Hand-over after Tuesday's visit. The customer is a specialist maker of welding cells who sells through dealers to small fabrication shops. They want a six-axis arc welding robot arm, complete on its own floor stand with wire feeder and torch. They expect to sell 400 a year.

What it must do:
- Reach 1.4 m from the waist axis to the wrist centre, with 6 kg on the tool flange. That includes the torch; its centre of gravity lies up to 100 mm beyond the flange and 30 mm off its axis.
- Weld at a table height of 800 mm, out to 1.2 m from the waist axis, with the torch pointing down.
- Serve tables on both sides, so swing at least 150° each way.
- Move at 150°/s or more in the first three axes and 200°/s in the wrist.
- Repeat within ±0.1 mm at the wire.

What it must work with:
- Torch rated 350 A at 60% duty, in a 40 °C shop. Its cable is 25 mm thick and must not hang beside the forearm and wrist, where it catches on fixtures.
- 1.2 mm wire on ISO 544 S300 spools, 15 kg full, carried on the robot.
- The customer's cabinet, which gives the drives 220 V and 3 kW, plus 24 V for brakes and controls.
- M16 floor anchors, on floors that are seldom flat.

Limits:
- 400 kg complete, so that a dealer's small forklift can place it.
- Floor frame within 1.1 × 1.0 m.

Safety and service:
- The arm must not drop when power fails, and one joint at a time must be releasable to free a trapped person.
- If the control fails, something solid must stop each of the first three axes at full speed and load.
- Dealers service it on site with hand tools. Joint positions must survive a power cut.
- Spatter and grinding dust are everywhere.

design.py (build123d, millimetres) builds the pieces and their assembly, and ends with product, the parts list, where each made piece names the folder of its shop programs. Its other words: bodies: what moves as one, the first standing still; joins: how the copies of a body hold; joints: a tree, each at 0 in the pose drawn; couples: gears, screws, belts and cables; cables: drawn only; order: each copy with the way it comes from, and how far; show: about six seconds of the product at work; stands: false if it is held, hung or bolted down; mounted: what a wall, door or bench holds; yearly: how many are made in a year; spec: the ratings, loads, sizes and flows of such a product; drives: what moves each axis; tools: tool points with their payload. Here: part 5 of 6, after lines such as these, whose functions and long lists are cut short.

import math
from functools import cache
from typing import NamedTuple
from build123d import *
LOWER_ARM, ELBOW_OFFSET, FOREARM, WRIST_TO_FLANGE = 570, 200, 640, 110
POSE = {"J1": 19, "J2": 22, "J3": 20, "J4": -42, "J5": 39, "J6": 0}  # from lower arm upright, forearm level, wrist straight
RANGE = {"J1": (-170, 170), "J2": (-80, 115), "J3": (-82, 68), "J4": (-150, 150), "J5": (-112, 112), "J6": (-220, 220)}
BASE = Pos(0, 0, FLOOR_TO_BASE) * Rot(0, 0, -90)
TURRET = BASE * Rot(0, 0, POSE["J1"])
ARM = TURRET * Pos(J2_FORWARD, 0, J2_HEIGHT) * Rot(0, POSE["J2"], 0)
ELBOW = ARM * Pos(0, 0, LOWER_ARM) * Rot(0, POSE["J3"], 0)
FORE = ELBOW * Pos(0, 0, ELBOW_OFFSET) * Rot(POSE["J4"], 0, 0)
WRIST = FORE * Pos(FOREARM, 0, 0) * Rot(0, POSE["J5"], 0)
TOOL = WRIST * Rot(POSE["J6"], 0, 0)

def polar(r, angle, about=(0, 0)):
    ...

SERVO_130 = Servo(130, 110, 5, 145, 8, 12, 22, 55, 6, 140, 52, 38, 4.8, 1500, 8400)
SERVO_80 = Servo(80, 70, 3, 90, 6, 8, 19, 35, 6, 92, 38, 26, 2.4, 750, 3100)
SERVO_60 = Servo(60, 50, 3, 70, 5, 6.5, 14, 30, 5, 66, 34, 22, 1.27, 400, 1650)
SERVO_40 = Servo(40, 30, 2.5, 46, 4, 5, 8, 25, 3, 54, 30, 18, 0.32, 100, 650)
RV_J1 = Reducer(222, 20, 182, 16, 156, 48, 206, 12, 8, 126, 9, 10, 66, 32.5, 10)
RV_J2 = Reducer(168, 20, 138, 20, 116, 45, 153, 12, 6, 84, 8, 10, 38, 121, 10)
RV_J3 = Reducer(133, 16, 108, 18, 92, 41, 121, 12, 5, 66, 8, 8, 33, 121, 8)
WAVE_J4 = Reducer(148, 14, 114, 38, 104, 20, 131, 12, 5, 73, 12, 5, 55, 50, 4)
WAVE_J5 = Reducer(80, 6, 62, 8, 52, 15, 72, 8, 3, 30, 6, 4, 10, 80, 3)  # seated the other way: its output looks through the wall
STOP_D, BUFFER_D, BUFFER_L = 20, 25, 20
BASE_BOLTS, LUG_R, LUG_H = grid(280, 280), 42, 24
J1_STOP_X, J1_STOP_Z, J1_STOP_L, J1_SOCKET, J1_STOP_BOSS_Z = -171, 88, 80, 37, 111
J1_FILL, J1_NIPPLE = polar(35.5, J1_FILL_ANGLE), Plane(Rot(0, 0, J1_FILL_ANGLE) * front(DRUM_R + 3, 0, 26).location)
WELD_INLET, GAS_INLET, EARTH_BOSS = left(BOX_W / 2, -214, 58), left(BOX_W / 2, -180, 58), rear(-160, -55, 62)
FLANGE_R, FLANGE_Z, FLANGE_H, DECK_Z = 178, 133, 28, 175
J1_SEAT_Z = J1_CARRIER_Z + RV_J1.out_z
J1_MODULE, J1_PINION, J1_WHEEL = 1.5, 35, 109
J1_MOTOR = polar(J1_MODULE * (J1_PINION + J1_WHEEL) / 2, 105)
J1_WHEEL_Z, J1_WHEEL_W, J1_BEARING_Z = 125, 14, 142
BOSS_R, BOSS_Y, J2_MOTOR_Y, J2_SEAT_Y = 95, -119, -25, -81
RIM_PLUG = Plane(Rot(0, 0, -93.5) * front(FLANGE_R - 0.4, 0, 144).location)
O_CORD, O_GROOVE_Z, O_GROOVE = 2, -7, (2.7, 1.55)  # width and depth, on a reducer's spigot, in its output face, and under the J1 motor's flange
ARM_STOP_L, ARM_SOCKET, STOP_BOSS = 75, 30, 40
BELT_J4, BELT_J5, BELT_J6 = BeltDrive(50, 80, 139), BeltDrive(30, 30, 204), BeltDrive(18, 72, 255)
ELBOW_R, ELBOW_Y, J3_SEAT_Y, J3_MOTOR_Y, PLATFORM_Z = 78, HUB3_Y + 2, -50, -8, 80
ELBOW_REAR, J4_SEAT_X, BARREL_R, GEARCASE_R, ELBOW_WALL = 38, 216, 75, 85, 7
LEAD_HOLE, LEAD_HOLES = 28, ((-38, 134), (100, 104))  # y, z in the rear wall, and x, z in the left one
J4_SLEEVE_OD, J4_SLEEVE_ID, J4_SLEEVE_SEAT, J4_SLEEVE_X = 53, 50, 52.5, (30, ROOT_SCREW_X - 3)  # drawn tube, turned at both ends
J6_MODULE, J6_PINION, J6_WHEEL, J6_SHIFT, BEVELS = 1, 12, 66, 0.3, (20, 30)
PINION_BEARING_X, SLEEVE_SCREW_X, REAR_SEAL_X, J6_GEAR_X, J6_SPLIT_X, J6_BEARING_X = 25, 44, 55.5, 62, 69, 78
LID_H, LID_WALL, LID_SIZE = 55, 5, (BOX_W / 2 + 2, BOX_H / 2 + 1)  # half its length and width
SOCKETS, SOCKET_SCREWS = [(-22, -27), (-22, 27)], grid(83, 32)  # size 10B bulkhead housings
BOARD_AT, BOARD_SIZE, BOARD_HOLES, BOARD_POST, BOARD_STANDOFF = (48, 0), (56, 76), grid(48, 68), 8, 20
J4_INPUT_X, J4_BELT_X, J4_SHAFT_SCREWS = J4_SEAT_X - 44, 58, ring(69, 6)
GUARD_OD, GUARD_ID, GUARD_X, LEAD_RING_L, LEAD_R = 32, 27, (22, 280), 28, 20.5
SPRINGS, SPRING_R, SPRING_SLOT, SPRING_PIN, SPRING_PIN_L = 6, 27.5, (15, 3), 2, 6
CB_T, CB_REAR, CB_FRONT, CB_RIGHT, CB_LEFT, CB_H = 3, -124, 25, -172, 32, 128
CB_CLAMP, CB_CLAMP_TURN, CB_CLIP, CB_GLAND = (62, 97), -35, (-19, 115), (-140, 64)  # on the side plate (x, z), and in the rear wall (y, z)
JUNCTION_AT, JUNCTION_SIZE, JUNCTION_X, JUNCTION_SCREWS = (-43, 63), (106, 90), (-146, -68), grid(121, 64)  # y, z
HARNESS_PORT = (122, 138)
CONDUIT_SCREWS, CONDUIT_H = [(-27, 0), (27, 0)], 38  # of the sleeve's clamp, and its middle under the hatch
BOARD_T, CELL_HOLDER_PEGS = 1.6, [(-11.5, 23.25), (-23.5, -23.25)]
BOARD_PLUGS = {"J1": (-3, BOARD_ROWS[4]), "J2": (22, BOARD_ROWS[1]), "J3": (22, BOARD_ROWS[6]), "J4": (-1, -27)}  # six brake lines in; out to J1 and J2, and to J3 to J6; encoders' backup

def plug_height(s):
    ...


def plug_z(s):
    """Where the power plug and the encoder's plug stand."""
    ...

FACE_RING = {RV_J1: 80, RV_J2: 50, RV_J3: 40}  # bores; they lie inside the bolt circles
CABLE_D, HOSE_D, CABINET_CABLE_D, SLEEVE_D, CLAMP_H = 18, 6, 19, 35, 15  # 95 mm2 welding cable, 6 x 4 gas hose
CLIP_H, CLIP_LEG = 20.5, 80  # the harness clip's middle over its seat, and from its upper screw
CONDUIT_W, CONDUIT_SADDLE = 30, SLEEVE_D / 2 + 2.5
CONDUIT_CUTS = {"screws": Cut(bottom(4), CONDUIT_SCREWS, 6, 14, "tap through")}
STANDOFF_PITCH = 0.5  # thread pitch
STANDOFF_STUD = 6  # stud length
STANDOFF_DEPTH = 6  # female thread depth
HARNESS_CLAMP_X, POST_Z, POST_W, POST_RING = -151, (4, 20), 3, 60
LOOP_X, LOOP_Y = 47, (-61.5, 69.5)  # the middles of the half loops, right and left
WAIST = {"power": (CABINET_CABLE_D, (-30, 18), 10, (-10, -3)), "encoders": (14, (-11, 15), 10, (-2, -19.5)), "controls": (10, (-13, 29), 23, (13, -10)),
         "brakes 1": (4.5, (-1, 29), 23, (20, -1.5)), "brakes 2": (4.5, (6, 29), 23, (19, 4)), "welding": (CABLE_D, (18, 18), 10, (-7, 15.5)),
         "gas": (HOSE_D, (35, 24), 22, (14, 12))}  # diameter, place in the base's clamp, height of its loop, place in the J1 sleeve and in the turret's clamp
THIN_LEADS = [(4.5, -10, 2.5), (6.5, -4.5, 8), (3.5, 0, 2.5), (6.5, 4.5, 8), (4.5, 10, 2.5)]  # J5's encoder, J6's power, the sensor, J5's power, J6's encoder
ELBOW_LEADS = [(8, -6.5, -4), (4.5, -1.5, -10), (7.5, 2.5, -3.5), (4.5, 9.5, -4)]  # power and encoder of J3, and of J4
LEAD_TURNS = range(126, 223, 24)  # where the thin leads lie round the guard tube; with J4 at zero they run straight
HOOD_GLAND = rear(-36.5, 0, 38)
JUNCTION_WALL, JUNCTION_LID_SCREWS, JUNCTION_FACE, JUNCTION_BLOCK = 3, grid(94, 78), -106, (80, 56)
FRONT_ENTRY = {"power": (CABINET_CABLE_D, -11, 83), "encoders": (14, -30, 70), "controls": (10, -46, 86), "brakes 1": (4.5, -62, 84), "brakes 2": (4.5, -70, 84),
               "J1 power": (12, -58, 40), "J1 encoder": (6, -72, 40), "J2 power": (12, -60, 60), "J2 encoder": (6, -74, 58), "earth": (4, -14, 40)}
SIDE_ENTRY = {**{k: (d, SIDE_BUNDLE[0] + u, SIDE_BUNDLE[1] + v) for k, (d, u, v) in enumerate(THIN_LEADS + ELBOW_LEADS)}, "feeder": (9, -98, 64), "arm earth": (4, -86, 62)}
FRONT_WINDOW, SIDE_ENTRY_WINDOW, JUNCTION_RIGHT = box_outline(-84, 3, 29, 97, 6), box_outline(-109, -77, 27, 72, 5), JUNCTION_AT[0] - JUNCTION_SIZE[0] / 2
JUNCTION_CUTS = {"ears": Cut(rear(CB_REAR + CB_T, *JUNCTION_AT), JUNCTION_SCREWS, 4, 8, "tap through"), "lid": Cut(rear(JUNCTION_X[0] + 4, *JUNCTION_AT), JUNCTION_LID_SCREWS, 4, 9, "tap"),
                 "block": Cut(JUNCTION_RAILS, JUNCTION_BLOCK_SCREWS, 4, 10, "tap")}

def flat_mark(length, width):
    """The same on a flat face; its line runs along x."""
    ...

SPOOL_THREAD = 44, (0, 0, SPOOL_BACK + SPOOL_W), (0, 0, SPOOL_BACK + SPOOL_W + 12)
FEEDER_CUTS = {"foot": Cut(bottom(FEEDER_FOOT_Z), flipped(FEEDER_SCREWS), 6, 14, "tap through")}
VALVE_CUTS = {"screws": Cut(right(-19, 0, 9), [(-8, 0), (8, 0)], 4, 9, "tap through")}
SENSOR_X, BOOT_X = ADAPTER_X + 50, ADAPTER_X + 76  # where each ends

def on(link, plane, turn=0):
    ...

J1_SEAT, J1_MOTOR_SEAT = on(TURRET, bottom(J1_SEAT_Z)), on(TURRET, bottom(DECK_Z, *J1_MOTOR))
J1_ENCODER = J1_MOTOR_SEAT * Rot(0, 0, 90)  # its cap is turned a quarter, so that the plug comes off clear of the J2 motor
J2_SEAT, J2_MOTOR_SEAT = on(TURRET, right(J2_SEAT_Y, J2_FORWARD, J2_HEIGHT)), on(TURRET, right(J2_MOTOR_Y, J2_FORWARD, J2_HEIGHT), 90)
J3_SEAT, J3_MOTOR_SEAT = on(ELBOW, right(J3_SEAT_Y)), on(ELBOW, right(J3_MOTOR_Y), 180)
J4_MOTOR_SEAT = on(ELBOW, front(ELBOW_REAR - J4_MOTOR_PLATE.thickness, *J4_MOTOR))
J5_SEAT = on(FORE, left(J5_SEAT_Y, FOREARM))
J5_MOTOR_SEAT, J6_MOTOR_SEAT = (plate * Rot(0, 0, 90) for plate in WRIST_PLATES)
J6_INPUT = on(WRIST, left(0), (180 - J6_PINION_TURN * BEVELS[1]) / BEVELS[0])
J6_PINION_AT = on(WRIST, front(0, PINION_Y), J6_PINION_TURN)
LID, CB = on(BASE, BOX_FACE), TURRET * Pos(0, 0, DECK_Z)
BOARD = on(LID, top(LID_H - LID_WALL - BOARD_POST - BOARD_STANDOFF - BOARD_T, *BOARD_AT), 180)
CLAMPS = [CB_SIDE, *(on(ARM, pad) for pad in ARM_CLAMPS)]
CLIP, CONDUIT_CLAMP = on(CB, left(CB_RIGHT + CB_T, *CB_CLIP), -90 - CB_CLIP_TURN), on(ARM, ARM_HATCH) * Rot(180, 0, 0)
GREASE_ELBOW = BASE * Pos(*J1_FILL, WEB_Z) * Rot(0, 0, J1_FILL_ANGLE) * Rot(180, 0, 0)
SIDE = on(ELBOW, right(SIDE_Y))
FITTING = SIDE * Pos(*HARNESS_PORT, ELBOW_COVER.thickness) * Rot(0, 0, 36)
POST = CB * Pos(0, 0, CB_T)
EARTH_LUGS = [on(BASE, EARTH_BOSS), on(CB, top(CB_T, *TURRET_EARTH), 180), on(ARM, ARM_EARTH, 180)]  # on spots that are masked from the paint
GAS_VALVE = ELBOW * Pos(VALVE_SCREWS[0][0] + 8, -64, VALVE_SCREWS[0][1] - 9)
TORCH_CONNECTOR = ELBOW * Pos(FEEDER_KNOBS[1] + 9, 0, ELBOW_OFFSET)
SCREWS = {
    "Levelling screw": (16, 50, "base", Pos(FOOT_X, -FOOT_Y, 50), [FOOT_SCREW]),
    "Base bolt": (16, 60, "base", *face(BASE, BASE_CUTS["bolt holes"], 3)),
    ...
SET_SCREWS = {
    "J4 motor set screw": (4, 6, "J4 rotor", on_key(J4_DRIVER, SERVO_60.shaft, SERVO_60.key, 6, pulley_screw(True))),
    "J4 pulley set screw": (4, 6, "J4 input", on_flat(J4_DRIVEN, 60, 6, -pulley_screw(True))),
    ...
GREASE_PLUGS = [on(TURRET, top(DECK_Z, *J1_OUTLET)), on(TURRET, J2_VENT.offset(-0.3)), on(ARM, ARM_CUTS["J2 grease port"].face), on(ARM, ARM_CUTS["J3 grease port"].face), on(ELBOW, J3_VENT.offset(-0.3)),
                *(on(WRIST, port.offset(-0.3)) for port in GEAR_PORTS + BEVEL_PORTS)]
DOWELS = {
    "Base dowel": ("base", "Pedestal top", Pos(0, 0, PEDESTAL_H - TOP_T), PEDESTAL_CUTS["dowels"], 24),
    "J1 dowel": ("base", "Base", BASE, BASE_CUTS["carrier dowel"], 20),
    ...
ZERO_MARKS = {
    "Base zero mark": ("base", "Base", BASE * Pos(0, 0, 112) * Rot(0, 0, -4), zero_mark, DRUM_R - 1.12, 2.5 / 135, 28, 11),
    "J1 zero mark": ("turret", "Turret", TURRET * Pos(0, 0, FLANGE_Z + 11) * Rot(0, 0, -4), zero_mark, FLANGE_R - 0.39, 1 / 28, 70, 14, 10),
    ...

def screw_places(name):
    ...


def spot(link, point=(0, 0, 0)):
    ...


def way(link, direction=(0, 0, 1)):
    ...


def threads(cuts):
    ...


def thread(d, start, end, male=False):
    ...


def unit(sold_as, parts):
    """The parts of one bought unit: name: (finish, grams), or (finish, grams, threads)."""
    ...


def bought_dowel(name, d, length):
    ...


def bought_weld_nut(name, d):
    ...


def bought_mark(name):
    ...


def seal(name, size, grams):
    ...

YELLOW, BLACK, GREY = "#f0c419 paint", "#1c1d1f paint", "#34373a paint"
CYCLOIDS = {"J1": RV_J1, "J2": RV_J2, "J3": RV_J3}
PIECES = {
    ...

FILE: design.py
    **seal("J1 sleeve seal", "60 x 72 x 7", 14), **seal("J2 input seal", "35 x 52 x 7", 17), **seal("J3 input seal", "30 x 47 x 7", 15), **seal("J6 seal", "70 x 85 x 8", 24), **seal("J6 rear seal", "50 x 58 x 4", 4),
    **{f"{axis} O-ring": {"bought": f"ORING {round(u.spigot - 2 * O_GROOVE[1])}x{O_CORD}"} for axis, u in CYCLOIDS.items()},
    **{f"{axis} face ring": {"bought": f"ORING {FACE_RING[u]}x{O_CORD}"} for axis, u in CYCLOIDS.items()},
    "J1 motor ring": {"bought": f"ORING {SERVO_130.pilot}x{O_CORD}"}, "Gear circlip": {"bought": "shaft circlip DIN 471 50 x 2, groove 47 x 2.15", "material": "spring steel", "finish": "blackened spring steel", "grams": 9.8},
    "Spring pin": {"bought": "slotted spring pin ISO 8752 2 x 6, heavy duty", "material": "spring steel", "finish": "oiled spring steel", "grams": 0.09, "flexible": True},
    **unit("socket screw plug M8 x 8, with thread sealant", {"Grease plug": (YELLOW, 2, thread(8, (0, 0, 0), (0, 0, -8), True))}),
    **unit("socket screw plug M8 x 8", {"Rim plug": ("blackened steel", 2, thread(8, (0, 0, 0), (0, 0, -8), True))}),
    **unit("bulkhead grease nipple M14 x 1, for 6 mm tube", {"Grease nipple": ("zinc steel", 25, thread(14, (0, 0, 0), (0, 0, -12), True))}),
    **unit("high-pressure elbow M6 for 6 mm grease tube", {"Grease elbow": ("brass", 12, thread(6, (0, 0, 0), (0, 0, -7), True))}),

    **{k: v for code, socket, hood in (("A", "Bulkhead socket", "Connector hood"), ("B", "Signal socket", "Signal hood"))
       for k, v in unit(f"heavy-duty connector set, size 10B, 42 poles and earth, 250 V 10 A, coded {code}: bulkhead housing, locking lever, side-entry hood with M32 gland",
                        {socket: ("grey aluminium", 140), hood: ("grey aluminium", 260)}).items()},
    **unit("insulated welding panel plug, 400 A, M25 x 1.5", {"Welding inlet": ("black plastic", 20, thread(25, (0, 0, 0), (0, 0, -12), True)), "Welding inlet pin": ("brass", 42)}),
    **unit("bulkhead push-in union for 6 mm hose, M14 x 1", {"Gas inlet": ("brass", 25, thread(14, (0, 0, 0), (0, 0, -9), True))}), **unit("crimp ring terminal M6, 2.5 mm2", {"Earth lug": ("copper", 2)}),
    **unit("slit cable entry block for seven leads, epdm", {"Harness clamp": ("black rubber", 28)}),
    **unit("hinged cable clamp 60 on a foot, with an M5 closing screw and a slit epdm insert for seven leads", {"Harness post": ("zinc steel", 130), "Post liner": ("black rubber", 40), "Post closing screw": ("zinc steel", 3)}),
    **unit("male-female hexagon standoff M3 x 20 + 6, 5.5 across flats, brass",
           {"Board standoff": ("brass", 4.45, thread(3, (0, 0, -1.5 * STANDOFF_PITCH), (0, 0, -STANDOFF_STUD), True) + thread(3, (0, 0, BOARD_STANDOFF), (0, 0, BOARD_STANDOFF - STANDOFF_DEPTH)))}),
    **unit("hexagon standoff M4 x 125, male and female", {"Lid post": ("zinc steel", 40, thread(4, (0, 0, 0), (0, 0, -10), True) + thread(4, (0, 0, CB_H - CB_T), (0, 0, CB_H - CB_T - 10)))}),
    **bought_weld_nut("Lid nut", 4), **bought_weld_nut("Clamp nut", 5),
    **unit("cable gland M25 x 1.5", {"Cable gland": ("black plastic", 20, thread(25, (0, 0, 0), (0, 0, -9), True))}), **unit("gland lock nut M25 x 1.5", {"Gland nut": ("black plastic", 3, thread(25, (0, 0, 0), (0, 0, 5)))}),
    **unit("split conduit elbow M32 x 1.5 for 35 conduit, with a slit insert for nine leads", {"Harness fitting": ("black plastic", 60, thread(32, (0, 0, 0), (0, 0, -9), True)), "Harness insert": ("black rubber", 8)}),
    **unit("slit grommet 28 for five leads, nbr", {"Rear grommet": ("black rubber", 9)}), **unit("slit grommet 28 for four leads, nbr", {"Side grommet": ("black rubber", 10)}),
    **unit("gland lock nut M32 x 1.5", {"Fitting nut": ("black plastic", 4, thread(32, (0, 0, 0), (0, 0, 5)))}),
    **unit("terminal box IP65, die-cast, with gasket lid, two slit epdm entry blocks and an earthed plug-in block of 64 poles, 250 V 16 A",
           {"Junction box": ("grey aluminium", 330, threads(JUNCTION_CUTS)), "Junction lid": ("grey aluminium", 100), "Junction block": ("grey plastic", 180), "Front entry": ("black rubber", 42), "Side entry": ("black rubber", 9)}),
    **unit("slit cable entry ring 32 x 50 x 28 for five leads, nbr", {"Lead ring": ("black rubber", 36)}),
    **unit("strap clamp for 35 conduit, 30 wide, with two M6 threads and a slit rubber saddle", {"Conduit clamp": ("zinc steel", 70, threads(CONDUIT_CUTS)), "Conduit saddle": ("black rubber", 42)}),
    **unit("insulating bulkhead coupler M14 x 1 for 10 mm wire conduit, with inlet cone", {"Wire coupler": ("black plastic", 8, thread(14, (0, 0, 0), (0, 0, -12), True))}),
    **unit("lock nut M14 x 1", {"Coupler nut": ("black plastic", 1, thread(14, (0, 0, 0), (0, 0, 5)))}),
    **unit("rubber-lined saddle clamp with clamping screw, for an 18 mm cable", {"Cable clamp": ("zinc steel", 46), "Clamp liner": ("black rubber", 3)}),
    **unit("rubber-lined clip for 35 conduit, 15 wide, long leg with two holes", {"Harness clip": ("blackened steel", 33), "Clip liner": ("black rubber", 5)}), "Clip nut": {"bought": "ISO4032 M6"},
    "J1 stop": {"bought": f"ISO2338 {STOP_D}x{J1_STOP_L}"}, "Arm stop": {"bought": f"ISO2338 {STOP_D}x{ARM_STOP_L}"}, **unit("buffer sleeve 19.4 x 25 x 20, polyurethane 90 Shore A", {"Stop buffer": ("black rubber", 4)}),
    **unit("large or penny washer ISO7093 M6, 18 x 1.6, zinc steel", {"Feeder washer": ("zinc steel", 2.8)}),
    **unit("spool holder for 300 mm spools, with braked hub, drive pin, nut and clear hood with a wire outlet", {"Spool hub": ("black plastic", 400, thread(12, (0, 0, 0), (0, 0, 30)) + thread(*SPOOL_THREAD, True)),
                                                                                             "Spool nut": ("black plastic", 30, thread(*SPOOL_THREAD)), "Spool hood": ("clear", 480)}),
    **unit("MIG feed unit, four rolls, with conduit coupler and pancake motor 24 V 80 W", {"Feeder body": ("grey aluminium", 1900, threads(FEEDER_CUTS)), "Feeder motor": ("aluminium", 1700), "Feeder brush cap": ("black plastic", 3),
                                                                     "Feeder roll": ("bright steel", 70), "Feeder knob": ("black plastic", 20), "Torch connector": ("brass", 200)}),
    **unit("gas solenoid valve 24 V 8 W", {"Gas valve": ("black paint", 170, threads(VALVE_CUTS)), "Valve fitting": ("brass", 10)}),
    **unit("torch collision sensor, hollow, 24 V", {"Collision sensor": ("aluminium", 650, thread(32, (0, 0, SENSOR_X), (0, 0, SENSOR_X - 10)))}),
    **unit("robot MIG torch, 350 A, air cooled, 30 degree neck", {"Sensor boot": ("black plastic", 60), "Torch holder": ("aluminium", 130, thread(32, (0, 0, SENSOR_X), (0, 0, SENSOR_X - 9), True)), "Union nut": ("brass", 50), "Neck screw": ("blackened steel", 1),
                                                                  "Torch neck": ("black plastic", 190), "Contact tip": ("copper", 70), "Gas nozzle": ("chrome", 70)}),
    **{k: v for name in ZERO_MARKS for k, v in bought_mark(name).items()},
    "Base washer": {"bought": "ISO7089 M16"}, **unit("shaft end washer 6.6 x 28 x 2", {"J1 pinion washer": ("blackened steel", 9)}),
    **{name: bought_dowel(name, hole.size, length) for name, (*_, hole, length) in DOWELS.items()},
    **{name: {"bought": f"ISO4762 M{d}x{length}", "finish": YELLOW if name in ("J2 carrier screw", "J3 carrier screw") else "blackened steel"} for name, (d, length, *_) in SCREWS.items()},
    **{name: {"bought": f"ISO4026 M{d}x{length}"} for name, (d, length, *_) in SET_SCREWS.items()},
}
COPIES = {"Bolt pad": 4, "Lid nut": 3, "Clamp nut": 2, "Side rail": 4, "Cross rail": 6, "Leg": 4, "Foot": 4, "Base washer": 4, "Base dowel": 2, "Feeder brush cap": 2, "Feeder roll": 4, "Feeder knob": 2,
          "Valve fitting": 2, "Feeder bush": 4, "Feeder washer": 4, "Arm stop": 3, "Clip nut": 2, "Board standoff": 4, "J6 gear spring": SPRINGS, "Spring pin": SPRINGS,
          **{name: len(row[4]) for name, row in SCREWS.items()}}


def every(*names):
    """All copies of each piece; a name with a number, or a group."""
    return [copy for n in names for copy in ([n] if n[0] == "@" or n.rpartition("-")[2].isdigit() else [f"{n}-{k + 1}" for k in range(COPIES.get(n, 1))])]


def motor(name, k=1, parts=("stator", "brake", "encoder")):
    return [f"{name} {part}-{k}" for part in parts]


BODIES = {
    "base": ["Pedestal top", "Base"],
    "turret": ["Turret", "J1 reducer case", "J1 O-ring", "J1 wheel bearing outer", "J1 sleeve seal", *motor("Large motor"), *motor("Large motor", 2), "Cable box", "Cable box lid", "Junction box", "Junction lid", "Junction block", "Front entry", "Side entry", "Cable gland", "Gland nut",
               "Cable clamp-1", "Clamp liner-1", "Harness clip-1", "Clip liner-1", "Clip nut", "Spool bracket", "Spool hub", "Spool nut", "Spool hood", "J2 reducer case", "J2 O-ring", "J2 input seal",
               "Lid nut", "Clamp nut", "Harness post", "Post liner", "Post closing screw", "J1 motor ring", "Wire bracket", "Wire coupler", "Coupler nut", "Lid post", "Earth lug-2", "Grease plug-1", "Grease plug-2", "Rim plug"],
    "J1 centre gear": ["J1 reducer input", "J1 wheel", "J1 wheel bearing inner"],
    "J1 rotor": ["Large motor rotor-1", "J1 pinion", "J1 pinion washer"],
    "J2 rotor": ["Large motor rotor-2", "J2 reducer input"],
    "lower arm": ["Lower arm", "J2 reducer carrier", "J3 reducer carrier", "J2 face ring", "J3 face ring", "Grease plug-3", "Grease plug-4", "Earth lug-3", "Arm stop", *(f"Stop buffer-{k}" for k in (2, 3, 4)),
                  *(f"{name}-{k}" for name in ("Cable clamp", "Clamp liner") for k in (2, 3)), "Arm hatch", "Conduit clamp", "Conduit saddle"],

    "elbow": ["Elbow housing", "J3 reducer case", "J3 O-ring", "J3 input seal", *motor("J3 motor"), "Elbow cover", "Harness fitting", "Harness insert", "Fitting nut", "J4 reducer case", "Slim bearing outer-1", "J4 belt", "J4 motor plate",
              *motor("J4 motor"), "Feeder bracket", "Feeder body", "Feeder motor", "Feeder brush cap", "Feeder roll", "Feeder knob", "Torch connector", "Gas valve", "J4 bearing cap", "Grease plug-5",
              "Valve fitting", "Feeder insulator", "Feeder bush", "Feeder washer", "J4 sleeve bush", "Rear grommet", "Side grommet"],
    "J3 rotor": ["J3 motor rotor", "J3 reducer input"],
    "J4 rotor": ["J4 motor rotor", "J4 motor pulley"],
    "J4 input": ["J4 wave generator", "J4 hollow shaft", "J4 driven pulley", "Slim bearing inner-1"],
    "forearm": ["Forearm", "J4 reducer output", "J4 sleeve", "J4 guard tube", "Lead ring", "Right belt cover", "Left belt cover", "Wrist motor plate-1", "Wrist motor plate-2", *motor("Wrist motor"), *motor("Wrist motor", 2), "J5 belt", "J6 belt",
                "J5 reducer case", "Slim bearing outer-2"],
    "J5 rotor": ["Wrist motor rotor-1", "J5 motor pulley"],
    "J5 input": ["J5 wave generator", "J5 driven pulley"],
    "wrist": ["Wrist housing", "J5 reducer output", "Trunnion", "Bevel cap", "Bevel bush", "Needle bearing", "Slim bearing inner-2", "Small bearing outer-1", "Small bearing outer-2", "J6 bearing outer", "Wrist cap", "J6 seal",
              "J6 rear seal", "Wrist gasket", "J6 bearing sleeve", "Bevel O-ring-1", "Bevel O-ring-2", *(f"Grease plug-{k}" for k in (6, 7, 8, 9))],
    "J6 rotor": ["Wrist motor rotor-2", "J6 motor pulley"],
    "J6 input": ["J6 input shaft", "J6 driven pulley", "Bevel pinion", "Bevel key-1", "Pulley key", "Bevel spacer-1", "Bevel washer-1", "Small bearing inner-1"],
    "J6 pinion": ["J6 pinion shaft", "Bevel wheel", "Bevel key-2", "Bevel spacer-2", "Bevel washer-2", "Small bearing inner-2", "Needle cage"],
    "flange": ["Tool flange", "J6 ring gear", "J6 rear gear", "J6 gear spring", "Spring pin", "Gear circlip", "J6 bearing inner", "Torch insulator", "Wrist liner", "Collision sensor", "Sensor boot", "Torch holder", "Union nut", "Neck screw", "Torch neck", "Contact tip", "Gas nozzle"],
}
BODIES = {body: every(*names, *(name for name, row in (SCREWS | SET_SCREWS).items() if row[2] == body), *(name for name, row in (DOWELS | ZERO_MARKS).items() if row[0] == body))
          for body, names in BODIES.items()}


def hinge(name, parent, child, link, axis=(0, 0, 1), at=(0, 0, 0)):
    limits = {"range": [end - POSE[name] for end in RANGE[name]]} if name in RANGE else {}
    return {"name": name, "type": "hinge", "on": parent, "moves": child, "at": spot(link, at), "axis": way(link, axis), **limits}


X, Y, Z, BACK, RIGHT, DOWNWARD = (1, 0, 0), (0, 1, 0), (0, 0, 1), (-1, 0, 0), (0, -1, 0), (0, 0, -1)
JOINTS = [
    hinge("J1", "base", "turret", TURRET, Z, (0, 0, J1_SEAT_Z - 20)), hinge("J2", "turret", "lower arm", ARM, Y, (0, J2_SEAT_Y - 10, 0)), hinge("J3", "lower arm", "elbow", ELBOW, Y, (0, J3_SEAT_Y - 10, 0)),
    hinge("J4", "elbow", "forearm", FORE, X, (J4_SEAT_X, 0, 0)), hinge("J5", "forearm", "wrist", WRIST, Y), hinge("J6", "wrist", "flange", TOOL, X, (J6_BEARING_X + 6, 0, 0)),
    hinge("J1 centre gear", "turret", "J1 centre gear", TURRET, Z, (0, 0, J1_BEARING_Z)), hinge("J1 rotor", "turret", "J1 rotor", TURRET, Z, (*J1_MOTOR, DECK_Z)),
    hinge("J2 rotor", "turret", "J2 rotor", ARM, Y, (0, J2_MOTOR_Y, 0)), hinge("J3 rotor", "elbow", "J3 rotor", ELBOW, Y, (0, J3_MOTOR_Y, 0)),
    hinge("J4 input", "elbow", "J4 input", FORE, X, (J4_INPUT_X, 0, 0)), hinge("J4 rotor", "elbow", "J4 rotor", J4_MOTOR_SEAT),
    hinge("J5 input", "forearm", "J5 input", J5_SEAT), hinge("J5 rotor", "forearm", "J5 rotor", J5_MOTOR_SEAT, DOWNWARD),
    hinge("J6 pinion", "wrist", "J6 pinion", J6_PINION_AT, Z, (0, 0, 42)), hinge("J6 input", "wrist", "J6 input", J6_INPUT, Z, (0, 0, 63)), hinge("J6 rotor", "forearm", "J6 rotor", J6_MOTOR_SEAT),
]
COUPLES = [
    {"follows": "J1 centre gear", "drive": "J1", "ratio": RV_J1.ratio, "between": every("J1 reducer input", "J1 reducer carrier"), "unit": True},
    {"follows": "J1 rotor", "drive": "J1 centre gear", "ratio": -J1_WHEEL / J1_PINION, "between": every("J1 pinion", "J1 wheel")},
    {"follows": "J2 rotor", "drive": "J2", "ratio": RV_J2.ratio, "between": every("J2 reducer input", "J2 reducer carrier"), "unit": True},
    {"follows": "J3 rotor", "drive": "J3", "ratio": -RV_J3.ratio, "between": every("J3 reducer input", "J3 reducer carrier"), "unit": True},
    {"follows": "J4 input", "drive": "J4", "ratio": -WAVE_J4.ratio, "between": every("J4 wave generator", "J4 reducer output"), "unit": True},
    {"follows": "J4 rotor", "drive": "J4 input", "between": every("J4 motor pulley", "J4 driven pulley"), "belt": "J4 belt-1"},
    {"follows": "J5 input", "drive": "J5", "ratio": -WAVE_J5.ratio, "between": every("J5 wave generator", "J5 reducer output"), "unit": True},
    {"follows": "J5 rotor", "drive": "J5 input", "between": every("J5 motor pulley", "J5 driven pulley"), "belt": "J5 belt-1"},
    {"follows": "J6 pinion", "drive": "J6", "ratio": -J6_WHEEL / J6_PINION, "between": every("J6 pinion shaft", "J6 ring gear")},
    {"follows": "J6 input", "drive": "J6 pinion", "ratio": -BEVELS[1] / BEVELS[0], "between": every("Bevel pinion", "Bevel wheel")},
    # J5 rolls the bevel wheel round its pinion, and so turns J6 by 4/33 of its angle. The controller takes that out; this couple leaves it out
    {"follows": "J6 rotor", "drive": "J6 input", "between": every("J6 motor pulley", "J6 driven pulley"), "belt": "J6 belt-1"},
]


def drive(joint, name, k, s, ratio, efficiency, limit, speed, **more):
    """The motor's torque through the gearing, up to the gearing's own rated and peak torque."""
    torque = s.torque * ratio * efficiency
    return {"joint": joint, "by": motor(name, k, ("stator", "rotor")), "rated": round(min(torque, limit[0]), 1), "peak": round(min(3 * torque, limit[1]), 1), "speed": speed, "brake": True, **more}


DRIVES = [
    drive("J1", "Large motor", 1, SERVO_130, RV_J1.ratio * J1_WHEEL / J1_PINION, 0.8, (490, 1225), 169),
    drive("J2", "Large motor", 2, SERVO_130, RV_J2.ratio, 0.85, (500, 1250), 169),
    drive("J3", "J3 motor", 1, SERVO_80, RV_J3.ratio, 0.85, (245, 612), 169),
    drive("J4", "J4 motor", 1, SERVO_60, WAVE_J4.ratio * BELT_J4.driven / BELT_J4.motor, 0.65, (76, 216), 301),
    drive("J5", "Wrist motor", 1, SERVO_40, WAVE_J5.ratio * BELT_J5.driven / BELT_J5.motor, 0.7, (22, 43), 220),
    drive("J6", "Wrist motor", 2, SERVO_40, BELT_J6.driven / BELT_J6.motor * BEVELS[1] / BEVELS[0] * J6_WHEEL / J6_PINION, 0.9, (15, 24), 743, **{"with": "J5"}),
]

WELDS = ([(f"Leg-{k}", f"Side rail-{r}") for k in (1, 2, 3, 4) for r in (2 - k % 2, 4 - k % 2)] + [(f"Cross rail-{k}", f"Side rail-{r + 2 * (k > 2)}") for k in range(1, 7) for r in (1, 2)]
         + [(f"Foot-{k}", f"Side rail-{2 - k % 2}") for k in (1, 2, 3, 4)] + [("Pedestal top-1", n) for n in every("Side rail-3", "Side rail-4", *(f"Cross rail-{k}" for k in (3, 4, 5, 6)), "Bolt pad")]
         + [("Front panel-1", f"Leg-{k}") for k in (1, 2)] + [("Cable box-1", n) for n in every("Lid nut", "Clamp nut")])
PRESSED = [("J1 sleeve", "Base"), ("Harness clamp", "Base"), ("J1 wheel bearing inner", "J1 wheel"), ("J1 sleeve seal", "Turret"), ("J2 input seal", "Turret"), ("J3 input seal", "Elbow housing"),
           ("Slim bearing inner-1", "J4 hollow shaft"), ("Slim bearing inner-2", "Trunnion"), ("Bevel bush", "Bevel cap"), ("Needle bearing", "J6 bearing sleeve"), ("J6 seal", "Wrist cap"), ("J6 rear seal", "Wrist housing"),
           ("Rear grommet", "Elbow housing"), ("Side grommet", "Elbow housing"), ("Lead ring", "J4 sleeve"), ("J4 guard tube", "Lead ring"), ("J1 stop", "Base"), ("Stop buffer-1", "J1 stop"),
           ("Front entry", "Junction box"), ("Side entry", "Junction box"), *((copy, "J6 ring gear") for copy in every("Spring pin")),
           *(pair for k in (1, 2, 3) for pair in ((f"Arm stop-{k}", "Lower arm"), (f"Stop buffer-{k + 1}", f"Arm stop-{k}"))), *((copy, row[1]) for name, row in DOWELS.items() for copy in every(name))]
# These bearing rings and the J4 sleeve are set in retaining compound, liner and bush in epoxy; the zero marks are self-adhesive.
GLUED = [("J1 wheel bearing outer", "Turret"), ("Slim bearing outer-1", "J4 bearing cap"), ("Slim bearing outer-2", "Forearm"), ("Small bearing outer-1", "Trunnion"),
         ("J4 sleeve", "Forearm"), ("J4 sleeve bush", "J4 bearing cap"), ("Wrist liner", "Torch insulator"), *((name, row[1]) for name, row in ZERO_MARKS.items())]
JOINS = [[*every(*pair), how] for how, pairs in (("weld", WELDS), ("press", PRESSED), ("glue", GLUED), ("snap", [("Gear circlip", "J6 ring gear")])) for pair in pairs]


def put(names, link=None, direction=Z, travel=60):
    step = {"put": every(*([names] if isinstance(names, str) else names))}
    return step | ({"from": way(link, direction), "travel": travel} if link else {})


def screw_in(name):
    place, length = (SET_SCREWS[name][3], SET_SCREWS[name][1] + 30) if name in SET_SCREWS else (screw_places(name)[0], SCREWS[name][1] + 5)
    return put(name, place, Z, length)


def group(name, *steps):
    return {"group": name, "steps": list(steps)}


def whole_motor(name, k=1):
    return motor(name, k, ("stator", "rotor", "brake", "encoder"))


def bearing(name, k=1):
    return [f"{name} inner-{k}", f"{name} outer-{k}"]


def reducer(axis):
    return [f"{axis} reducer {part}" for part in ("case", "carrier", "input")]


def grease_plugs(*numbers):
    return [put(f"Grease plug-{k}", GREASE_PLUGS[k - 1], Z, 20) for k in numbers]


def press_dowel(name):
    _, _, link, hole, length = DOWELS[name]
    return put(name, on(link, hole.face), Z, length)


def moved(names, link, *legs):
    """Several straight moves, from its place outward: (direction, travel)."""
    return put(names) | {"path": [[travel * v for v in way(link, direction)] for direction, travel in legs]}


def hang(belt):
    """The slack belt is laid round the motor's pulley. The driven pulley enters it by its open side, and the plate's slots tighten it."""
    return put(belt) | {"in_place": "wound"}


def belted_motor(axis, name, k, plate, seat, *more):
    return group(f"{axis} motor", put(whole_motor(name, k)), put(plate, seat, Z, 40), screw_in(f"{axis} motor screw"), put(f"{axis} motor pulley", seat, Z, 40), screw_in(f"{axis} motor set screw"), *more)


WORLD = Location()
ORDER = [
    put("Foot"), put(["Side rail-1", "Side rail-2"], WORLD), put(["Cross rail-1", "Cross rail-2"], WORLD, Z, 120), put("Leg", WORLD), put(["Side rail-3", "Side rail-4"], WORLD),
    put([f"Cross rail-{k}" for k in (3, 4, 5, 6)], WORLD, Z, 120), put("Front panel", WORLD, RIGHT, 150),
    group("top", put("Pedestal top"), put("Bolt pad", WORLD, DOWNWARD, 20)), put("@top", WORLD), screw_in("Levelling screw"), press_dowel("Base dowel"),
    group("waist",
          put("Turret"),
          # The reducer's centre gear comes loose. It takes the wheel on the bench, and the bearing is pressed on with a ring anvil under the wheel's rim.
          group("J1 reducer", put(["J1 reducer case", "J1 reducer carrier"]), put("J1 O-ring", TURRET, Z, 40), put("J1 face ring", TURRET, DOWNWARD, 10),
                group("centre gear", put("J1 reducer input"), put("J1 wheel", TURRET), screw_in("J1 wheel screw"), put(bearing("J1 wheel bearing"), TURRET, Z, 20)), put("@centre gear", TURRET)),
          put("@J1 reducer", TURRET, DOWNWARD, 80), screw_in("J1 case screw"),
          group("base", put("Base"), put("J1 sleeve", BASE, Z, 110), press_dowel("J1 dowel"), put("J1 stop", BASE, Z, 90), put("Stop buffer", BASE, Z, 30),
                put("Grease elbow", BASE, DOWNWARD, 40), put("Grease nipple", on(BASE, J1_NIPPLE), Z, 30), put(["Welding inlet", "Welding inlet pin"], BASE, Y, 30), put("Gas inlet", BASE, Y, 30),
                put("Earth lug", BASE, BACK, 100), screw_in("Earth screw"), moved("Harness clamp", BASE, (X, 25), (DOWNWARD, 50))),
          put("@base", BASE, DOWNWARD, 150), screw_in("J1 carrier screw"), put("J1 sleeve seal", TURRET, Z, 20)),
    put("@waist", WORLD),
    *({"put": [f"{name}-{k}"], "path": [[0, 0, 66], [0.6 * y, -0.6 * x, 0]]} for name in ("Base washer", "Base bolt") for k, (x, y) in enumerate(BASE_BOLTS, 1)),
    group("connector box", put("Connector box"), put(["Bulkhead socket", "Signal socket"], LID, Z, 30), screw_in("Socket screw"), put("Board standoff", LID, DOWNWARD),
          put("Battery board", LID, DOWNWARD), screw_in("Board screw")),
    put("@connector box", LID), screw_in("Connector box screw"), put("Battery hatch", LID, Z, 30), screw_in("Battery hatch screw"), put(["Connector hood", "Signal hood"], LID, Z, 30),
    group("J1 motor", put(whole_motor("Large motor")), put("J1 pinion", TURRET, DOWNWARD), put("J1 pinion washer", TURRET, DOWNWARD, 10), screw_in("J1 pinion screw"), put("J1 motor ring", TURRET, DOWNWARD, 70)),
    put("@J1 motor", TURRET, Z, 80), screw_in("J1 motor screw"),
    group("J2 reducer", put(reducer("J2")), put("J2 O-ring", TURRET, Y), put("J2 face ring", TURRET, RIGHT, 10)), put("J2 input seal", TURRET, Y, 30), put("@J2 reducer", TURRET, RIGHT, 110), screw_in("J2 case screw"),
    put(whole_motor("Large motor", 2), TURRET, Y, 70), screw_in("J2 motor screw"), screw_in("J2 input screw"), *grease_plugs(1, 2), put("Rim plug", on(TURRET, RIM_PLUG), Z, 20),
    group("cable box", put("Cable box"), put("Lid nut", TURRET, X, 170), put("Clamp nut", TURRET, Y, 10),
          put("Cable gland", TURRET, BACK, 20), put("Gland nut", TURRET, X, 15)),
    put("@cable box", TURRET, BACK, 200), screw_in("Cable box screw"),
    group("junction", put(["Junction box", "Front entry", "Side entry"]), put("Junction block", TURRET, BACK, 45), screw_in("Junction block screw")),
    moved("@junction", TURRET, (X, 48), (RIGHT, 24), (Z, 130)), screw_in("Junction screw"), put("Junction lid", TURRET, BACK, 20), screw_in("Junction lid screw"),
    moved(["Harness post", "Post liner", "Post closing screw"], TURRET, (Z, 40), (X, 14), (RIGHT, 24), (Z, 100)), put("Post foot screw", TURRET, Z, 140), put("Lid post", TURRET, Z, 140),
    put("Earth lug-2", TURRET, Z, 140), screw_in("Turret earth screw"),
    put(["Harness clip", "Clip liner"], TURRET, Z, 120), put("Clip nut", TURRET, Y, 20), screw_in("Box clip screw"), put("Cable box lid", TURRET, Z, 30), screw_in("Lid screw"),
    group("lower arm", put("Lower arm"), press_dowel("J2 dowel"), press_dowel("J3 dowel"), put("Arm stop", ARM, Y, 30), put([f"Stop buffer-{k}" for k in (2, 3, 4)], ARM, Y, 30)),
    put("@lower arm", ARM, RIGHT, 40), screw_in("J2 carrier screw"), put("Earth lug-3", ARM, RIGHT, 60), screw_in("Arm earth screw"),
    group("elbow",
          put("Elbow housing"), put("J3 input seal", ELBOW, Y, 30), group("J3 reducer", put(reducer("J3")), put("J3 O-ring", ELBOW, Y), put("J3 face ring", ELBOW, RIGHT, 10)),
          put("@J3 reducer", ELBOW, RIGHT, 90), screw_in("J3 case screw"),
          put(whole_motor("J3 motor"), ELBOW, Y, 110), screw_in("J3 motor screw"), screw_in("J3 input screw"),
          group("J4 reducer", put(["J4 reducer case", "J4 reducer output", "J4 wave generator"]), put("J4 hollow shaft", ELBOW, BACK, 20), screw_in("J4 shaft screw"), put("J4 driven pulley", ELBOW, BACK, 50), screw_in("J4 pulley set screw"), screw_in("J4 second set screw")),
          belted_motor("J4", "J4 motor", 1, "J4 motor plate", J4_MOTOR_SEAT), put("@J4 motor", ELBOW, BACK, 150), hang("J4 belt"),
          put("@J4 reducer", ELBOW, X, 200), screw_in("J4 case screw"), screw_in("J4 plate screw"),
          put(bearing("Slim bearing"), ELBOW, BACK, 20), group("J4 cap", put("J4 bearing cap"), put("J4 sleeve bush", ELBOW, BACK, 20)), put("@J4 cap", ELBOW, BACK, 20), screw_in("J4 cap screw"),
          put("Rear grommet", ELBOW, BACK, 20), put("Side grommet", ELBOW, Y, 20)),
    put("@elbow", ELBOW, Y, 40), screw_in("J3 carrier screw"), *grease_plugs(3, 4, 5),
    group("forearm", put("Forearm"), press_dowel("J4 dowel"), put("J4 sleeve", FORE, BACK, 30)), put("@forearm", FORE, X, 230), screw_in("Forearm screw"),
    group("guard", put("J4 guard tube"), put("Lead ring", FORE, X, 70)), put("@guard", FORE, X, 260),
    group("wrist", put("Wrist housing"), press_dowel("J5 dowel"), put("J6 rear seal", WRIST, X, 40),
          group("pinion shaft", put("J6 pinion shaft"), group("bearing sleeve", put("J6 bearing sleeve"), put(["Needle bearing", "Needle cage"], WRIST, X, 15)), put("@bearing sleeve", WRIST, BACK, 55),
                put(bearing("Small bearing", 2), WRIST, BACK, 30), put("Bevel spacer-2", WRIST, BACK, 20), put("Bevel key-2", J6_PINION_AT, X, 10)),
          put("@pinion shaft", WRIST, X, 90), screw_in("Sleeve set screw"),
          group("flange", put("Tool flange"), press_dowel("Flange dowel"), press_dowel("Gear dowel"), put(bearing("J6 bearing"), TOOL, BACK, 20),
                group("scissor gear", put("J6 rear gear"), put("J6 gear spring", TOOL, X, 10), group("front half", put("J6 ring gear"), put("Spring pin", TOOL, BACK, 30)), put("@front half", TOOL, X, 30), put("Gear circlip", TOOL, BACK, 20)),
                put("@scissor gear", TOOL, BACK, 20), screw_in("Ring gear screw")),
          put("@flange", TOOL, X, 50), put("Wrist gasket", TOOL, X, 30), put("Wrist cap", TOOL, X, 30), screw_in("Wrist cap screw"), put("J6 seal", TOOL, X, 20)),
    put("@wrist", WRIST, X, 130), put(["J5 reducer case", "J5 reducer output", "J5 wave generator"], FORE, RIGHT, 40), screw_in("J5 case screw"), screw_in("J5 output screw"),
    moved("Bevel wheel", WRIST, (BACK, 12), (Y, 60)), moved("Bevel washer-2", WRIST, (BACK, 8), (Y, 60)), moved("Bevel wheel screw", WRIST, (BACK, 16), (Y, 60)),
    group("bevel cap", put("Bevel cap"), put("Bevel bush", WRIST, Y, 15), put("Bevel O-ring-2", WRIST, Y, 10)), moved("@bevel cap", WRIST, (RIGHT, 10), (Z, 100)),
    group("trunnion", put("Trunnion"), put(bearing("Slim bearing", 2), WRIST, RIGHT, 20), put(bearing("Small bearing", 1), WRIST, RIGHT, 20), put("Bevel O-ring-1", WRIST, RIGHT, 10),
          group("bevel shaft", put("J6 input shaft"), put("Bevel key-1", J6_INPUT, X, 10), put("Bevel pinion", WRIST, Y, 35), put("Bevel spacer-1", WRIST, Y, 25)), put("@bevel shaft", WRIST, RIGHT, 40)),
    put("@trunnion", WRIST, Y, 60), screw_in("Trunnion screw"), *grease_plugs(6, 7, 8, 9),
    put("J5 driven pulley", FORE, RIGHT, 20), screw_in("J5 pulley set screw"),
    put("Pulley key", J6_INPUT, X, 10), put("J6 driven pulley", FORE, Y, 20), put("Bevel washer-1", FORE, Y, 10), screw_in("Bevel pinion screw"), screw_in("J6 pulley set screw"),
    belted_motor("J5", "Wrist motor", 1, "Wrist motor plate-1", J5_MOTOR_SEAT, hang("J5 belt")), put("@J5 motor", FORE, RIGHT, 130), screw_in("J5 plate screw"),
    belted_motor("J6", "Wrist motor", 2, "Wrist motor plate-2", J6_MOTOR_SEAT, hang("J6 belt")), put("@J6 motor", FORE, Y, 130), screw_in("J6 plate screw"),
    put("Right belt cover", FORE, RIGHT, 30), screw_in("Right cover screw"), put("Left belt cover", FORE, Y, 30), screw_in("Left cover screw"),
    group("elbow cover", put("Elbow cover"), put(["Harness fitting", "Harness insert"], ELBOW, RIGHT, 20), put("Fitting nut", ELBOW, Y, 15)), put("@elbow cover", ELBOW, RIGHT, 30), screw_in("Elbow cover screw"),
    group("feeder", put("Feeder bracket"), put("Feeder bush", ELBOW, DOWNWARD, 15), put("Feeder insulator", ELBOW, Z, 40),
          put(["Feeder body", "Feeder motor", "Feeder brush cap", "Feeder roll", "Feeder knob", "Torch connector"], ELBOW, Z, 40), put("Feeder washer", ELBOW, DOWNWARD, 10), screw_in("Feeder screw"),
          put(["Gas valve", "Valve fitting"], ELBOW, Y, 60), screw_in("Valve screw")),
    put("@feeder", ELBOW, BACK, 160), moved("Feeder bracket screw", ELBOW, (Z, 70), (RIGHT, 150)),
    group("spool holder", put("Spool bracket"), put(["Spool hub", "Spool nut", "Spool hood"], TURRET, Y, 20), screw_in("Spool hub screw"),
          group("wire bracket", put("Wire bracket"), put("Wire coupler", TURRET, Z, 20), put("Coupler nut", TURRET, DOWNWARD, 15)), put("@wire bracket", TURRET, BACK, 60), screw_in("Wire bracket screw")),
    put("@spool holder", TURRET, Y, 60), screw_in("Spool bracket screw"),
    put(["Cable clamp-1", "Clamp liner-1"], TURRET, RIGHT, 20), screw_in("Box clamp screw"),
    group("arm hatch", put("Arm hatch"), put(["Conduit clamp", "Conduit saddle"], ARM, RIGHT, 20), screw_in("Arm clip screw")), put("@arm hatch", ARM, Y, 70), screw_in("Arm hatch screw"),
    *(put([f"Cable clamp-{k}", f"Clamp liner-{k}"], ARM, RIGHT, 60) for k in (2, 3)), screw_in("Arm clamp screw"),
    group("insulator", put("Torch insulator"), press_dowel("Sensor dowel"), put("Wrist liner", TOOL, BACK, 40)), put("@insulator", TOOL, X, 75), screw_in("Insulator screw"), put("Collision sensor", TOOL, X, 20), screw_in("Sensor screw"),
    put(["Sensor boot", "Torch holder", "Union nut", "Neck screw", "Torch neck", "Contact tip", "Gas nozzle"], TOOL, X, 30),
    *(put(name, place, Z if shape is flat_mark else X, 1) for name, (_, _, place, shape, *_) in ZERO_MARKS.items()),
]


def cable(d, *legs, finish="black rubber"):
    """A leg is (body, link, point, direction, point, direction, ...)."""
    return {"d": d, "finish": finish, "through": [[body, spot(link, p), way(link, t)] for body, link, *path in legs for p, t in zip(path[::2], path[1::2])]}


def bent(r, *corners):
    """Straight runs from corner to corner, with a bend of that radius at each: point, direction, point, direction, ..."""
    corners = [Vector(p) for p in corners]
    runs = [(b - a).normalized() for a, b in zip(corners, corners[1:])]
    path = [(corners[0], runs[0])]
    for corner, a, b in zip(corners[1:], runs, runs[1:]):
        angle, axis = a.get_angle(b), Axis((0, 0, 0), a.cross(b))
        steps, outward = math.ceil(angle / 23), a.rotate(axis, -90) * r
        centre = corner - a * r * math.tan(math.radians(angle / 2)) - outward
        path += [(centre + outward.rotate(axis, angle * k / steps), a.rotate(axis, angle * k / steps)) for k in range(steps + 1)]
    path += [(corners[-1], runs[-1])]
    return [tuple(v) for k, station in enumerate(path) if not k or (station[0] - path[k - 1][0]).length > 1 for v in station]


def through_waist(name):
    """Through the base's clamp, in a half loop under the web, up the J1 sleeve and through the turret's clamp; the thin leads lie above the thick ones."""
    d, (y, height), z, (u, v) = WAIST[name]
    middle, x = LOOP_Y[y > 10], LOOP_X
    r, far = abs(middle - v), 2 * middle - v
    loop = bent(r, (HARNESS_CLAMP_X - 6, y, height), (HARNESS_CLAMP_X + 46 - abs(y) / 2, y, height), (-5, far, z), (x + r, far, z), (x + r, v, z), (x, v, z))
    rise = bent(min(x - u, 3.5 * d + 2), (x, v, z), (u, v, z), (u, v, 110))
    return [("base", BASE, *loop, *rise[2:]), ("turret", POST * Rot(0, 0, -POSE["J1"]), (u, v, POST_Z[0]), Z, (u, v, POST_Z[1]), Z)]


def at_block(y, z):
    """The nearest place on the junction block's back."""
    return JUNCTION_FACE, min(max(y, JUNCTION_AT[0] - 33), JUNCTION_AT[0] + 33), min(max(z, JUNCTION_AT[1] - 19), JUNCTION_AT[1] + 19)


def to_junction(name, start, *over):
    """A thin lead finds its way over the others; a thick one makes a single bend from the turret's clamp to its entry."""
    (d, *_, at), (_, y, z) = WAIST[name], FRONT_ENTRY[name]
    u, v, _ = (Rot(0, 0, -POSE["J1"]) * Pos(*at)).position
    mouth, rise = JUNCTION_X[1] - 1, z - CB_T - POST_Z[1]
    straight_on = (JUNCTION_FACE, v + (y - v) * (u - JUNCTION_FACE) / (u - mouth), z)
    path = (*over, (mouth, y, z), BACK, at_block(y, z), BACK) if over else bent(rise, (u, v, z - rise), (u, v, z), straight_on)[2:]
    return cable(d, *start, *through_waist(name), ("turret", CB, *path))


def from_front(name, *rest, **more):
    d, y, z = FRONT_ENTRY[name]
    return cable(d, ("turret", CB, at_block(y, z), X, (JUNCTION_X[1] - 5, y, z), X, (JUNCTION_X[1] + 2, y, z), X), *rest, **more)


def from_side(key):
    """In a bend from the block's back, and out through the side entry."""
    (_, x, z), r, y = SIDE_ENTRY[key], 36, JUNCTION_RIGHT + 5
    turn = math.acos(1 - (x - JUNCTION_FACE) / r)
    return "turret", CB, (JUNCTION_FACE, y + 4 + r * math.sin(turn), max(z, JUNCTION_AT[1] - JUNCTION_BLOCK[1] / 2 + 1)), (math.sin(turn), -math.cos(turn), 0), (x, y, z), RIGHT, (x, y - 7, z), RIGHT


def held(body, place, x, z, length):
    """Through a clamp or clip, along its y."""
    return body, place, (x, -length / 2, z), Y, (x, length / 2, z), Y


# The sleeve has 590 free across J2 and 415 across J3. It bends to R105 or more from -90 to 100 of J2 and from -82 to 60 of J3, and to R95, ten times its thickest lead, at 120 and 68.
# Both loops are drawn as even curves
def in_sleeve(u, v):
    """From the clip in the cable box, in a free loop across J2, and through the clamp in the lower arm; so far behind and outside the sleeve's middle."""
    return [("turret", CLIP, (u - CLIP_LEG, -22, CLIP_H - v), Y, (u - CLIP_LEG, 9, CLIP_H - v), Y),
            ("turret", TURRET, (34 - 0.3 * u, -148 - v, 224 + u), (1, 0.08, 0.34), (87 - u / 2, -149 - v, 248 + 0.9 * u), (1, -0.2, 0.58), (169 - u, -200 - v, 383), (0.1, -0.04, 1)),
            ("lower arm", ARM, (-9 - 0.9 * u, -182 - v, 40 - u / 2), (-0.59, 0.59, 1), (-30 - u, -146 - v, 186), (0.3, 0.21, 1)),
            held("lower arm", CONDUIT_CLAMP, -u, CONDUIT_H + v, CONDUIT_W)]


def board_plug(name):
    """The top of a plug on the battery board, in the base's frame."""
    return tuple((BASE.inverse() * BOARD * Pos(*BOARD_PLUGS[name], BOARD_T + 8)).position)


def brake_lead(name, board, y, *over):
    """Over the board's edge, and to the base's clamp."""
    (x, _, z), (end, height) = board_plug(board), WAIST[name][1]
    return to_junction(name, [("base", BASE, *bent(14, board_plug(board), (x, y, z), (-250, y, z), (-205, end, height), (HARNESS_CLAMP_X - 20, end, height)))], *over)


def cabinet_cable(k, *over_the_edge):
    start = LID * Pos(*SOCKETS[k], LID_H) * HOOD_GLAND.location
    x = over_the_edge[0][0] - 25
    return cable(CABINET_CABLE_D, ("base", start, (0, 0, 10), Z, (0, 0, 45), Z), ("base", WORLD, *over_the_edge, (x, 480, 150), DOWNWARD, (x, 630, CABINET_CABLE_D / 2), Y))


def plug(seat, s, k, side):
    """Where the lead enters the power plug (0) or the encoder's plug (1), from the motor's +y or -y."""
    at = (s.flange / 2 + plug_height(s), 21 * side) if s.flange > 100 else (s.flange / 2 + plug_height(s) / 2, 0.14 * s.flange * side)
    return seat, (*at, plug_z(s)[k]), (0, -side, 0)


def to_elbow():
    """The way of the sleeve, from the cable box to the conduit elbow on the elbow's cover."""
    return [*in_sleeve(0, 0), ("lower arm", ARM, (-21, -135, 396), (-0.2, 0.12, 1), (-21, -132, 496), (0.22, -0.06, 1)),
            ("elbow", ELBOW, (4, -133, -61), (-0.08, -0.08, 1), (45, -125, 73), (0.79, 0.35, 1)), ("elbow", FITTING, (-34, 0, 25), X, (-22, 0, 25), X)]


def from_fitting(k):
    """From the junction box along the sleeve, round the conduit elbow, and through its own hole in the slit insert. In the sleeve all leads are drawn on its middle line"""
    _, u, v = (THIN_LEADS + ELBOW_LEADS)[k]
    x, y, _ = (FITTING.inverse() * SIDE * Pos(HARNESS_PORT[0] + u, HARNESS_PORT[1] + v)).position
    return [from_side(k), *to_elbow()[:-1], ("elbow", FITTING, *bent(25, (-44, y, 29), (x, y, 29), (x, y, -14)))]


def elbow_lead(k, *rest):
    (d, u, v), (x, z) = ELBOW_LEADS[k], LEAD_HOLES[1]
    return cable(d, *from_fitting(len(THIN_LEADS) + k), ("elbow", ELBOW, (x + u, 40, z + v + 5), Y, (x + u, 72, z + v + 5), Y, *rest[:-1]), ("elbow", *rest[-1]))


def through_j4(k):
    """A thin lead to the elbow's fitting, out at the rear, and in a slack loop to the J4 sleeve. It runs outside the guard tube to the ring that grips it; J4's 150 degrees draw 8 from the loop."""
    (y, z), (_, u, v), first = LEAD_HOLES[0], THIN_LEADS[k], LEAD_TURNS[k]
    start, end = (y + u, z + v - 5), J4_SLEEVE_X[1] - LEAD_RING_L
    turn = lambda t: polar(LEAD_R, first + POSE["J4"] * t, (0, ELBOW_OFFSET))
    along = lambda t: (end - 30, *polar(LEAD_R * math.radians(POSE["J4"]), first + POSE["J4"] * t + 90))
    middle, across = (Vector(start) + Vector(turn(0))) / 2, Vector(turn(0)) - Vector(start)
    return [*from_fitting(k), ("elbow", ELBOW, (90, *start), BACK, (30, *start), BACK, (20 - across.length / 2, middle.X - 8 + 2 * k, middle.Y), (0, across.X, across.Y), (22, *turn(0)), X,
                               *(item for t in (0.25, 0.5, 0.75) for item in ((30 + (end - 30) * t, *turn(t)), along(t)))),
            ("forearm", FORE, (end, *polar(LEAD_R, first)), X, (J4_SLEEVE_X[1] + 3, *polar(LEAD_R, first)), X)]


def wrist_lead(k, seat, which, *over):
    """Along the tunnel's upper corner, and up into its plug."""
    x, y, z = (FORE.inverse() * seat * Pos(SERVO_40.flange / 2 + plug_height(SERVO_40), 0, plug_z(SERVO_40)[which])).position
    return cable(THIN_LEADS[k][0], *through_j4(k), ("forearm", FORE, *over, *bent(21, (x - 21, y, z - 21), (x, y, z - 21), (x, y, z))))

# Rails from the cabinet, through the upper plug (power: three poles a phase for J1 and J2, two for J3, one for the rest, six brake lines and their two returns, 41 of 42) and the lower one (signals).
# Through J1 run three trunks: power, the six encoders' screened pairs, and controls (sensor and feeder). From the junction block each lead runs unbroken to the keyed plug on its motor.
#   U, V, W and earth, 220 V, one servo driver an axis, which also guards its motor against overload: J1 and J2 9 A (27 peak, 2.5 mm2), J3 4.5 A (14, 1 mm2), J4 2.8 A (8.4, 0.75 mm2), J5 and J6 1 A (3, 0.5 mm2), each in its motor's power lead;
#   24 V 5 A to six brake relays in the cabinet, one an axis, so that a hold-to-run button can release each alone; each line is fused and quenched at 38 V on the battery board: 0.9, 0.9, 0.4, 0.3, 0.25 and 0.25 A, in the power leads;
#   5 V 1 A and RS-485 from each driver to its encoder, and 3.6 V from the board's cell while the cabinet is off, in the encoder leads;
#   24 V 20 mA: the collision sensor's opener, in series with the cabinet's two-channel stop circuit: the drivers halt and hold the arm, the brake relays drop, and 0.3 s later the drivers' contactor opens (stop category 1);
#   protective earth, 2.5 mm2, from the power socket to screws of its own on base, turret and lower arm, and with each power lead to its motor's case and so to elbow and forearm;
#   from the power source: welding plus, 350 A at 60%, by the panel plug and 95 mm2 (271 A rms; good for 299 A in the bundle at 40 C) to the brass connector of the insulated feeder, and through the torch cable to the tip (the return is the work's earth clamp);
#   24 V 5 A to feeder motor and gas valve, by the lower plug and the control lead; shielding gas, 20 l/min, by the union, a 6 x 4 hose and the valve to the same connector.
GREEN_YELLOW = "#9cb525 plastic"
CABLES = [
    cabinet_cable(0, (-228, 404, 470), (-0.45, 0.5, -0.75)), cabinet_cable(1, (-192, 421, 425), (-0.55, 0.55, -0.6)),
    to_junction("power", [("base", BASE, (-292, -22, 89), X, (-245, -24, 73), (1, -0.1, -0.8), (-206, -29, 35), (1, -0.07, -0.8))]),
    to_junction("encoders", [("base", BASE, (-292, -20, 35), X)]),
    to_junction("controls", [("base", BASE, (-292, -35, 40), (1, 0.2, 0), (-230, -20, 34), (1, 0.2, -0.1))], (2, -28, 68), (-0.55, -0.5, 0.8)),
    cable(4, ("base", BASE, (-292, -42, 89), X), ("base", EARTH_LUGS[0], (0, -35, 16), DOWNWARD, (0, -22, 3), Y), finish=GREEN_YELLOW),  # the base's earth
    from_front("earth", ("turret", EARTH_LUGS[1], (0, -42, 24), (0, 0.7, -0.75), (0, -22, 3), Y), finish=GREEN_YELLOW),  # the turret's, from the power trunk
    cable(4, from_side("arm earth"), *in_sleeve(-12, 0), ("lower arm", ARM, *bent(14, (2, -142, 312), (2, -142, 340), (30, -150, 340), (30, -150, 270)), (4, -166, 190), (-0.1, -0.1, -1), (36, -164, 104), (0.6, 0.1, -1)),
          ("lower arm", EARTH_LUGS[2], (0, -22, 3), Y), finish=GREEN_YELLOW),  # the lower arm's, in the sleeve
    cable(HOSE_D, ("base", on(BASE, J1_NIPPLE), (0, 0, -8), DOWNWARD), ("base", GREASE_ELBOW, (3, 0, 10), BACK), finish="white plastic"),  # grease tube of J1
    cable(4, ("base", BASE, *bent(20, board_plug("J1"), (-289, 32, 78), (-295, 5, 86)))), cable(4, ("base", BASE, *bent(20, board_plug("J4"), (-289, 30, 35), (-295, 5, 35)))),  # board to sockets
    brake_lead("brakes 1", "J2", 2, (11, -24, 71), (-0.27, -1, 1), (-16, -58, 89), (-1, -0.5, 0.05)), brake_lead("brakes 2", "J3", 9, (16, -24, 72), (-0.2, -0.9, 0.6), (-22, -66, 86), (-1, -0.4, 0)),
    cable(CABLE_D, ("base", BASE, (-214, 73, 58), (-0.16, -0.8, -0.58), (-202, 35, 31), (1, -1, -0.73)), *through_waist("welding"),
          ("turret", TURRET, (6, -4, 257), (0.17, -0.87, 1), (1, -68, 288), (-0.29, -1, 0.06), (-41, -129, 266), (-1, -0.6, -0.72), (CB_REAR + 12, CB_GLAND[0], DECK_Z + CB_GLAND[1]), BACK, (CB_REAR - 23, CB_GLAND[0], DECK_Z + CB_GLAND[1]), BACK,
           (-171, -149, 237), (-1, -0.9, -0.2), (-181, -173, 233), (0, -1, -0.2), (-171, -197, 229), (1, -0.95, -0.2), (-136, -210, 225), (1, -0.12, -0.1), (0, -196, 221), (1, 0.2, 0.3)),  # this short loop never moves
          held("turret", CLAMPS[0], 0, CLAMP_H, 20), ("turret", TURRET, (142, -214, 334), (1, -0.5, 0.95)), ("lower arm", ARM, (2, -231, 4), (-0.8, 0.17, 1)),  # its free loop across J2
          held("lower arm", CLAMPS[1], 0, CLAMP_H, 20), ("lower arm", ARM, (-58, -194, 220), (-0.05, 0.08, 1), (-56, -181, 360), (0.08, 0.08, 1)),
          held("lower arm", CLAMPS[2], 0, CLAMP_H, 20), ("elbow", ELBOW, (-34, -161, 25), (-0.16, 0.26, 1), (-46, -106, 131), (-0.08, 0.92, 1), (-49, -8, 180), Y)),  # welding cable
    cable(HOSE_D, ("base", on(BASE, GAS_INLET), (0, 0, -17), DOWNWARD), ("base", BASE, (-182, 44, 39), (0.41, -0.69, -1)), *through_waist("gas"),
          ("turret", TURRET, (19, -16, 251), (-0.16, -1, 1), (-27, -66, 281), (-1, -0.5, -0.12), (-69, -133, 218), (0.67, -1, -0.9)), *in_sleeve(0, 11), ("lower arm", ARM, (-50, -140, 470), (-0.05, 0.05, 1), (-52, -154, 566), (-0.2, -0.2, 1)),
          ("elbow", ELBOW, (-72, -132, 30), (0, 0.5, 1), (-73, -100, 84), (0, 0.7, 0.8), (-62, -70, 105), (0.8, 0.55, 0.15)), ("elbow", GAS_VALVE, (-20, 0, 12), X)),  # gas hose
    cable(HOSE_D, ("elbow", GAS_VALVE, (22, 0, 12), X), ("elbow", ELBOW, (29, -64, 127), Z, (12, -62, 164), (-0.7, 0.1, 0.7), (-24, -52, 193), (-0.65, 0.6, 0.4)), ("elbow", TORCH_CONNECTOR, (29, -20, 0), Y)),
    cable(9, from_side("feeder"), *in_sleeve(10, 3), ("lower arm", ARM, (-54, -133, 470), (-0.02, 0, 1), (-62, -150, 564), (-0.35, -0.25, 1)),
          ("elbow", ELBOW, (-86, -134, 30), (0, 0.5, 1), (-84, -101, 92), (0, 0.55, 0.85), (-82, -70, 138), (0, 0.55, 0.85))),  # feeder's control lead
    cable(5, ("elbow", ELBOW, (-100, -87, 126), RIGHT, (-132, -128, 104), (-1, -0.3, 0.1), (-158, -140, 132), (0, 0, 1), (-140, -134, 158), (0.4, 0.9, 0.2))),  # feeder motor's lead
    cable(5, ("elbow", ELBOW, (-66, -40, 150), X, (-30, -62, 137), X)),  # gas valve's lead
    from_front("J1 power", ("turret", TURRET, (-13, -56, 221), (1, 0.2, 0.23), (46, -11, 250), (0.46, 1, 0.53)), ("turret", *plug(J1_MOTOR_SEAT, SERVO_130, 0, 1))),
    from_front("J1 encoder", ("turret", TURRET, (4, -70, 222), (1, 0.2, 0.3), (38, -24, 262), (0.1, 0.6, 1), (38, 0, 340), (0, 0.2, 1)), ("turret", *plug(J1_ENCODER, SERVO_130, 1, -1))),
    from_front("J2 power", ("turret", TURRET, (-4, -60, 236), (1, 0.05, 0.15), (46, -36, 300), (0.2, 0.4, 1), (56, 30, 480), (0.2, 0.3, 1)), ("turret", *plug(J2_MOTOR_SEAT, SERVO_130, 0, 1))),
    from_front("J2 encoder", ("turret", TURRET, (0, -76, 236), (1, 0.05, 0.2), (42, -52, 304), (0.1, 0.3, 1), (40, 20, 450), (0, 0.5, 1), (70, 150, 535), (0.4, 1, 0.1)), ("turret", *plug(J2_MOTOR_SEAT, SERVO_130, 1, 1))),
    cable(SLEEVE_D, *to_elbow()),  # sleeve round the leads of J3 to J6 and the sensor
    elbow_lead(0, (23, 122, 88), (-1, 0, -0.15), (-50, 66, 52), (0, -0.7, -1), plug(J3_MOTOR_SEAT, SERVO_80, 0, -1)),
    elbow_lead(1, (20, 128, 62), (-1, 0.1, -0.3), (-48, 135, 36), DOWNWARD, plug(J3_MOTOR_SEAT, SERVO_80, 1, -1)),
    elbow_lead(2, (40, 124, 146), (-1, -0.2, 0.45), (-10, 82, 138), (-0.1, -1, -0.8), plug(J4_MOTOR_SEAT, SERVO_60, 0, 1)),
    elbow_lead(3, (56, 116, 140), (-1, 0, 0.2), (-78, 64, 126), DOWNWARD, plug(J4_MOTOR_SEAT, SERVO_60, 1, 1)),
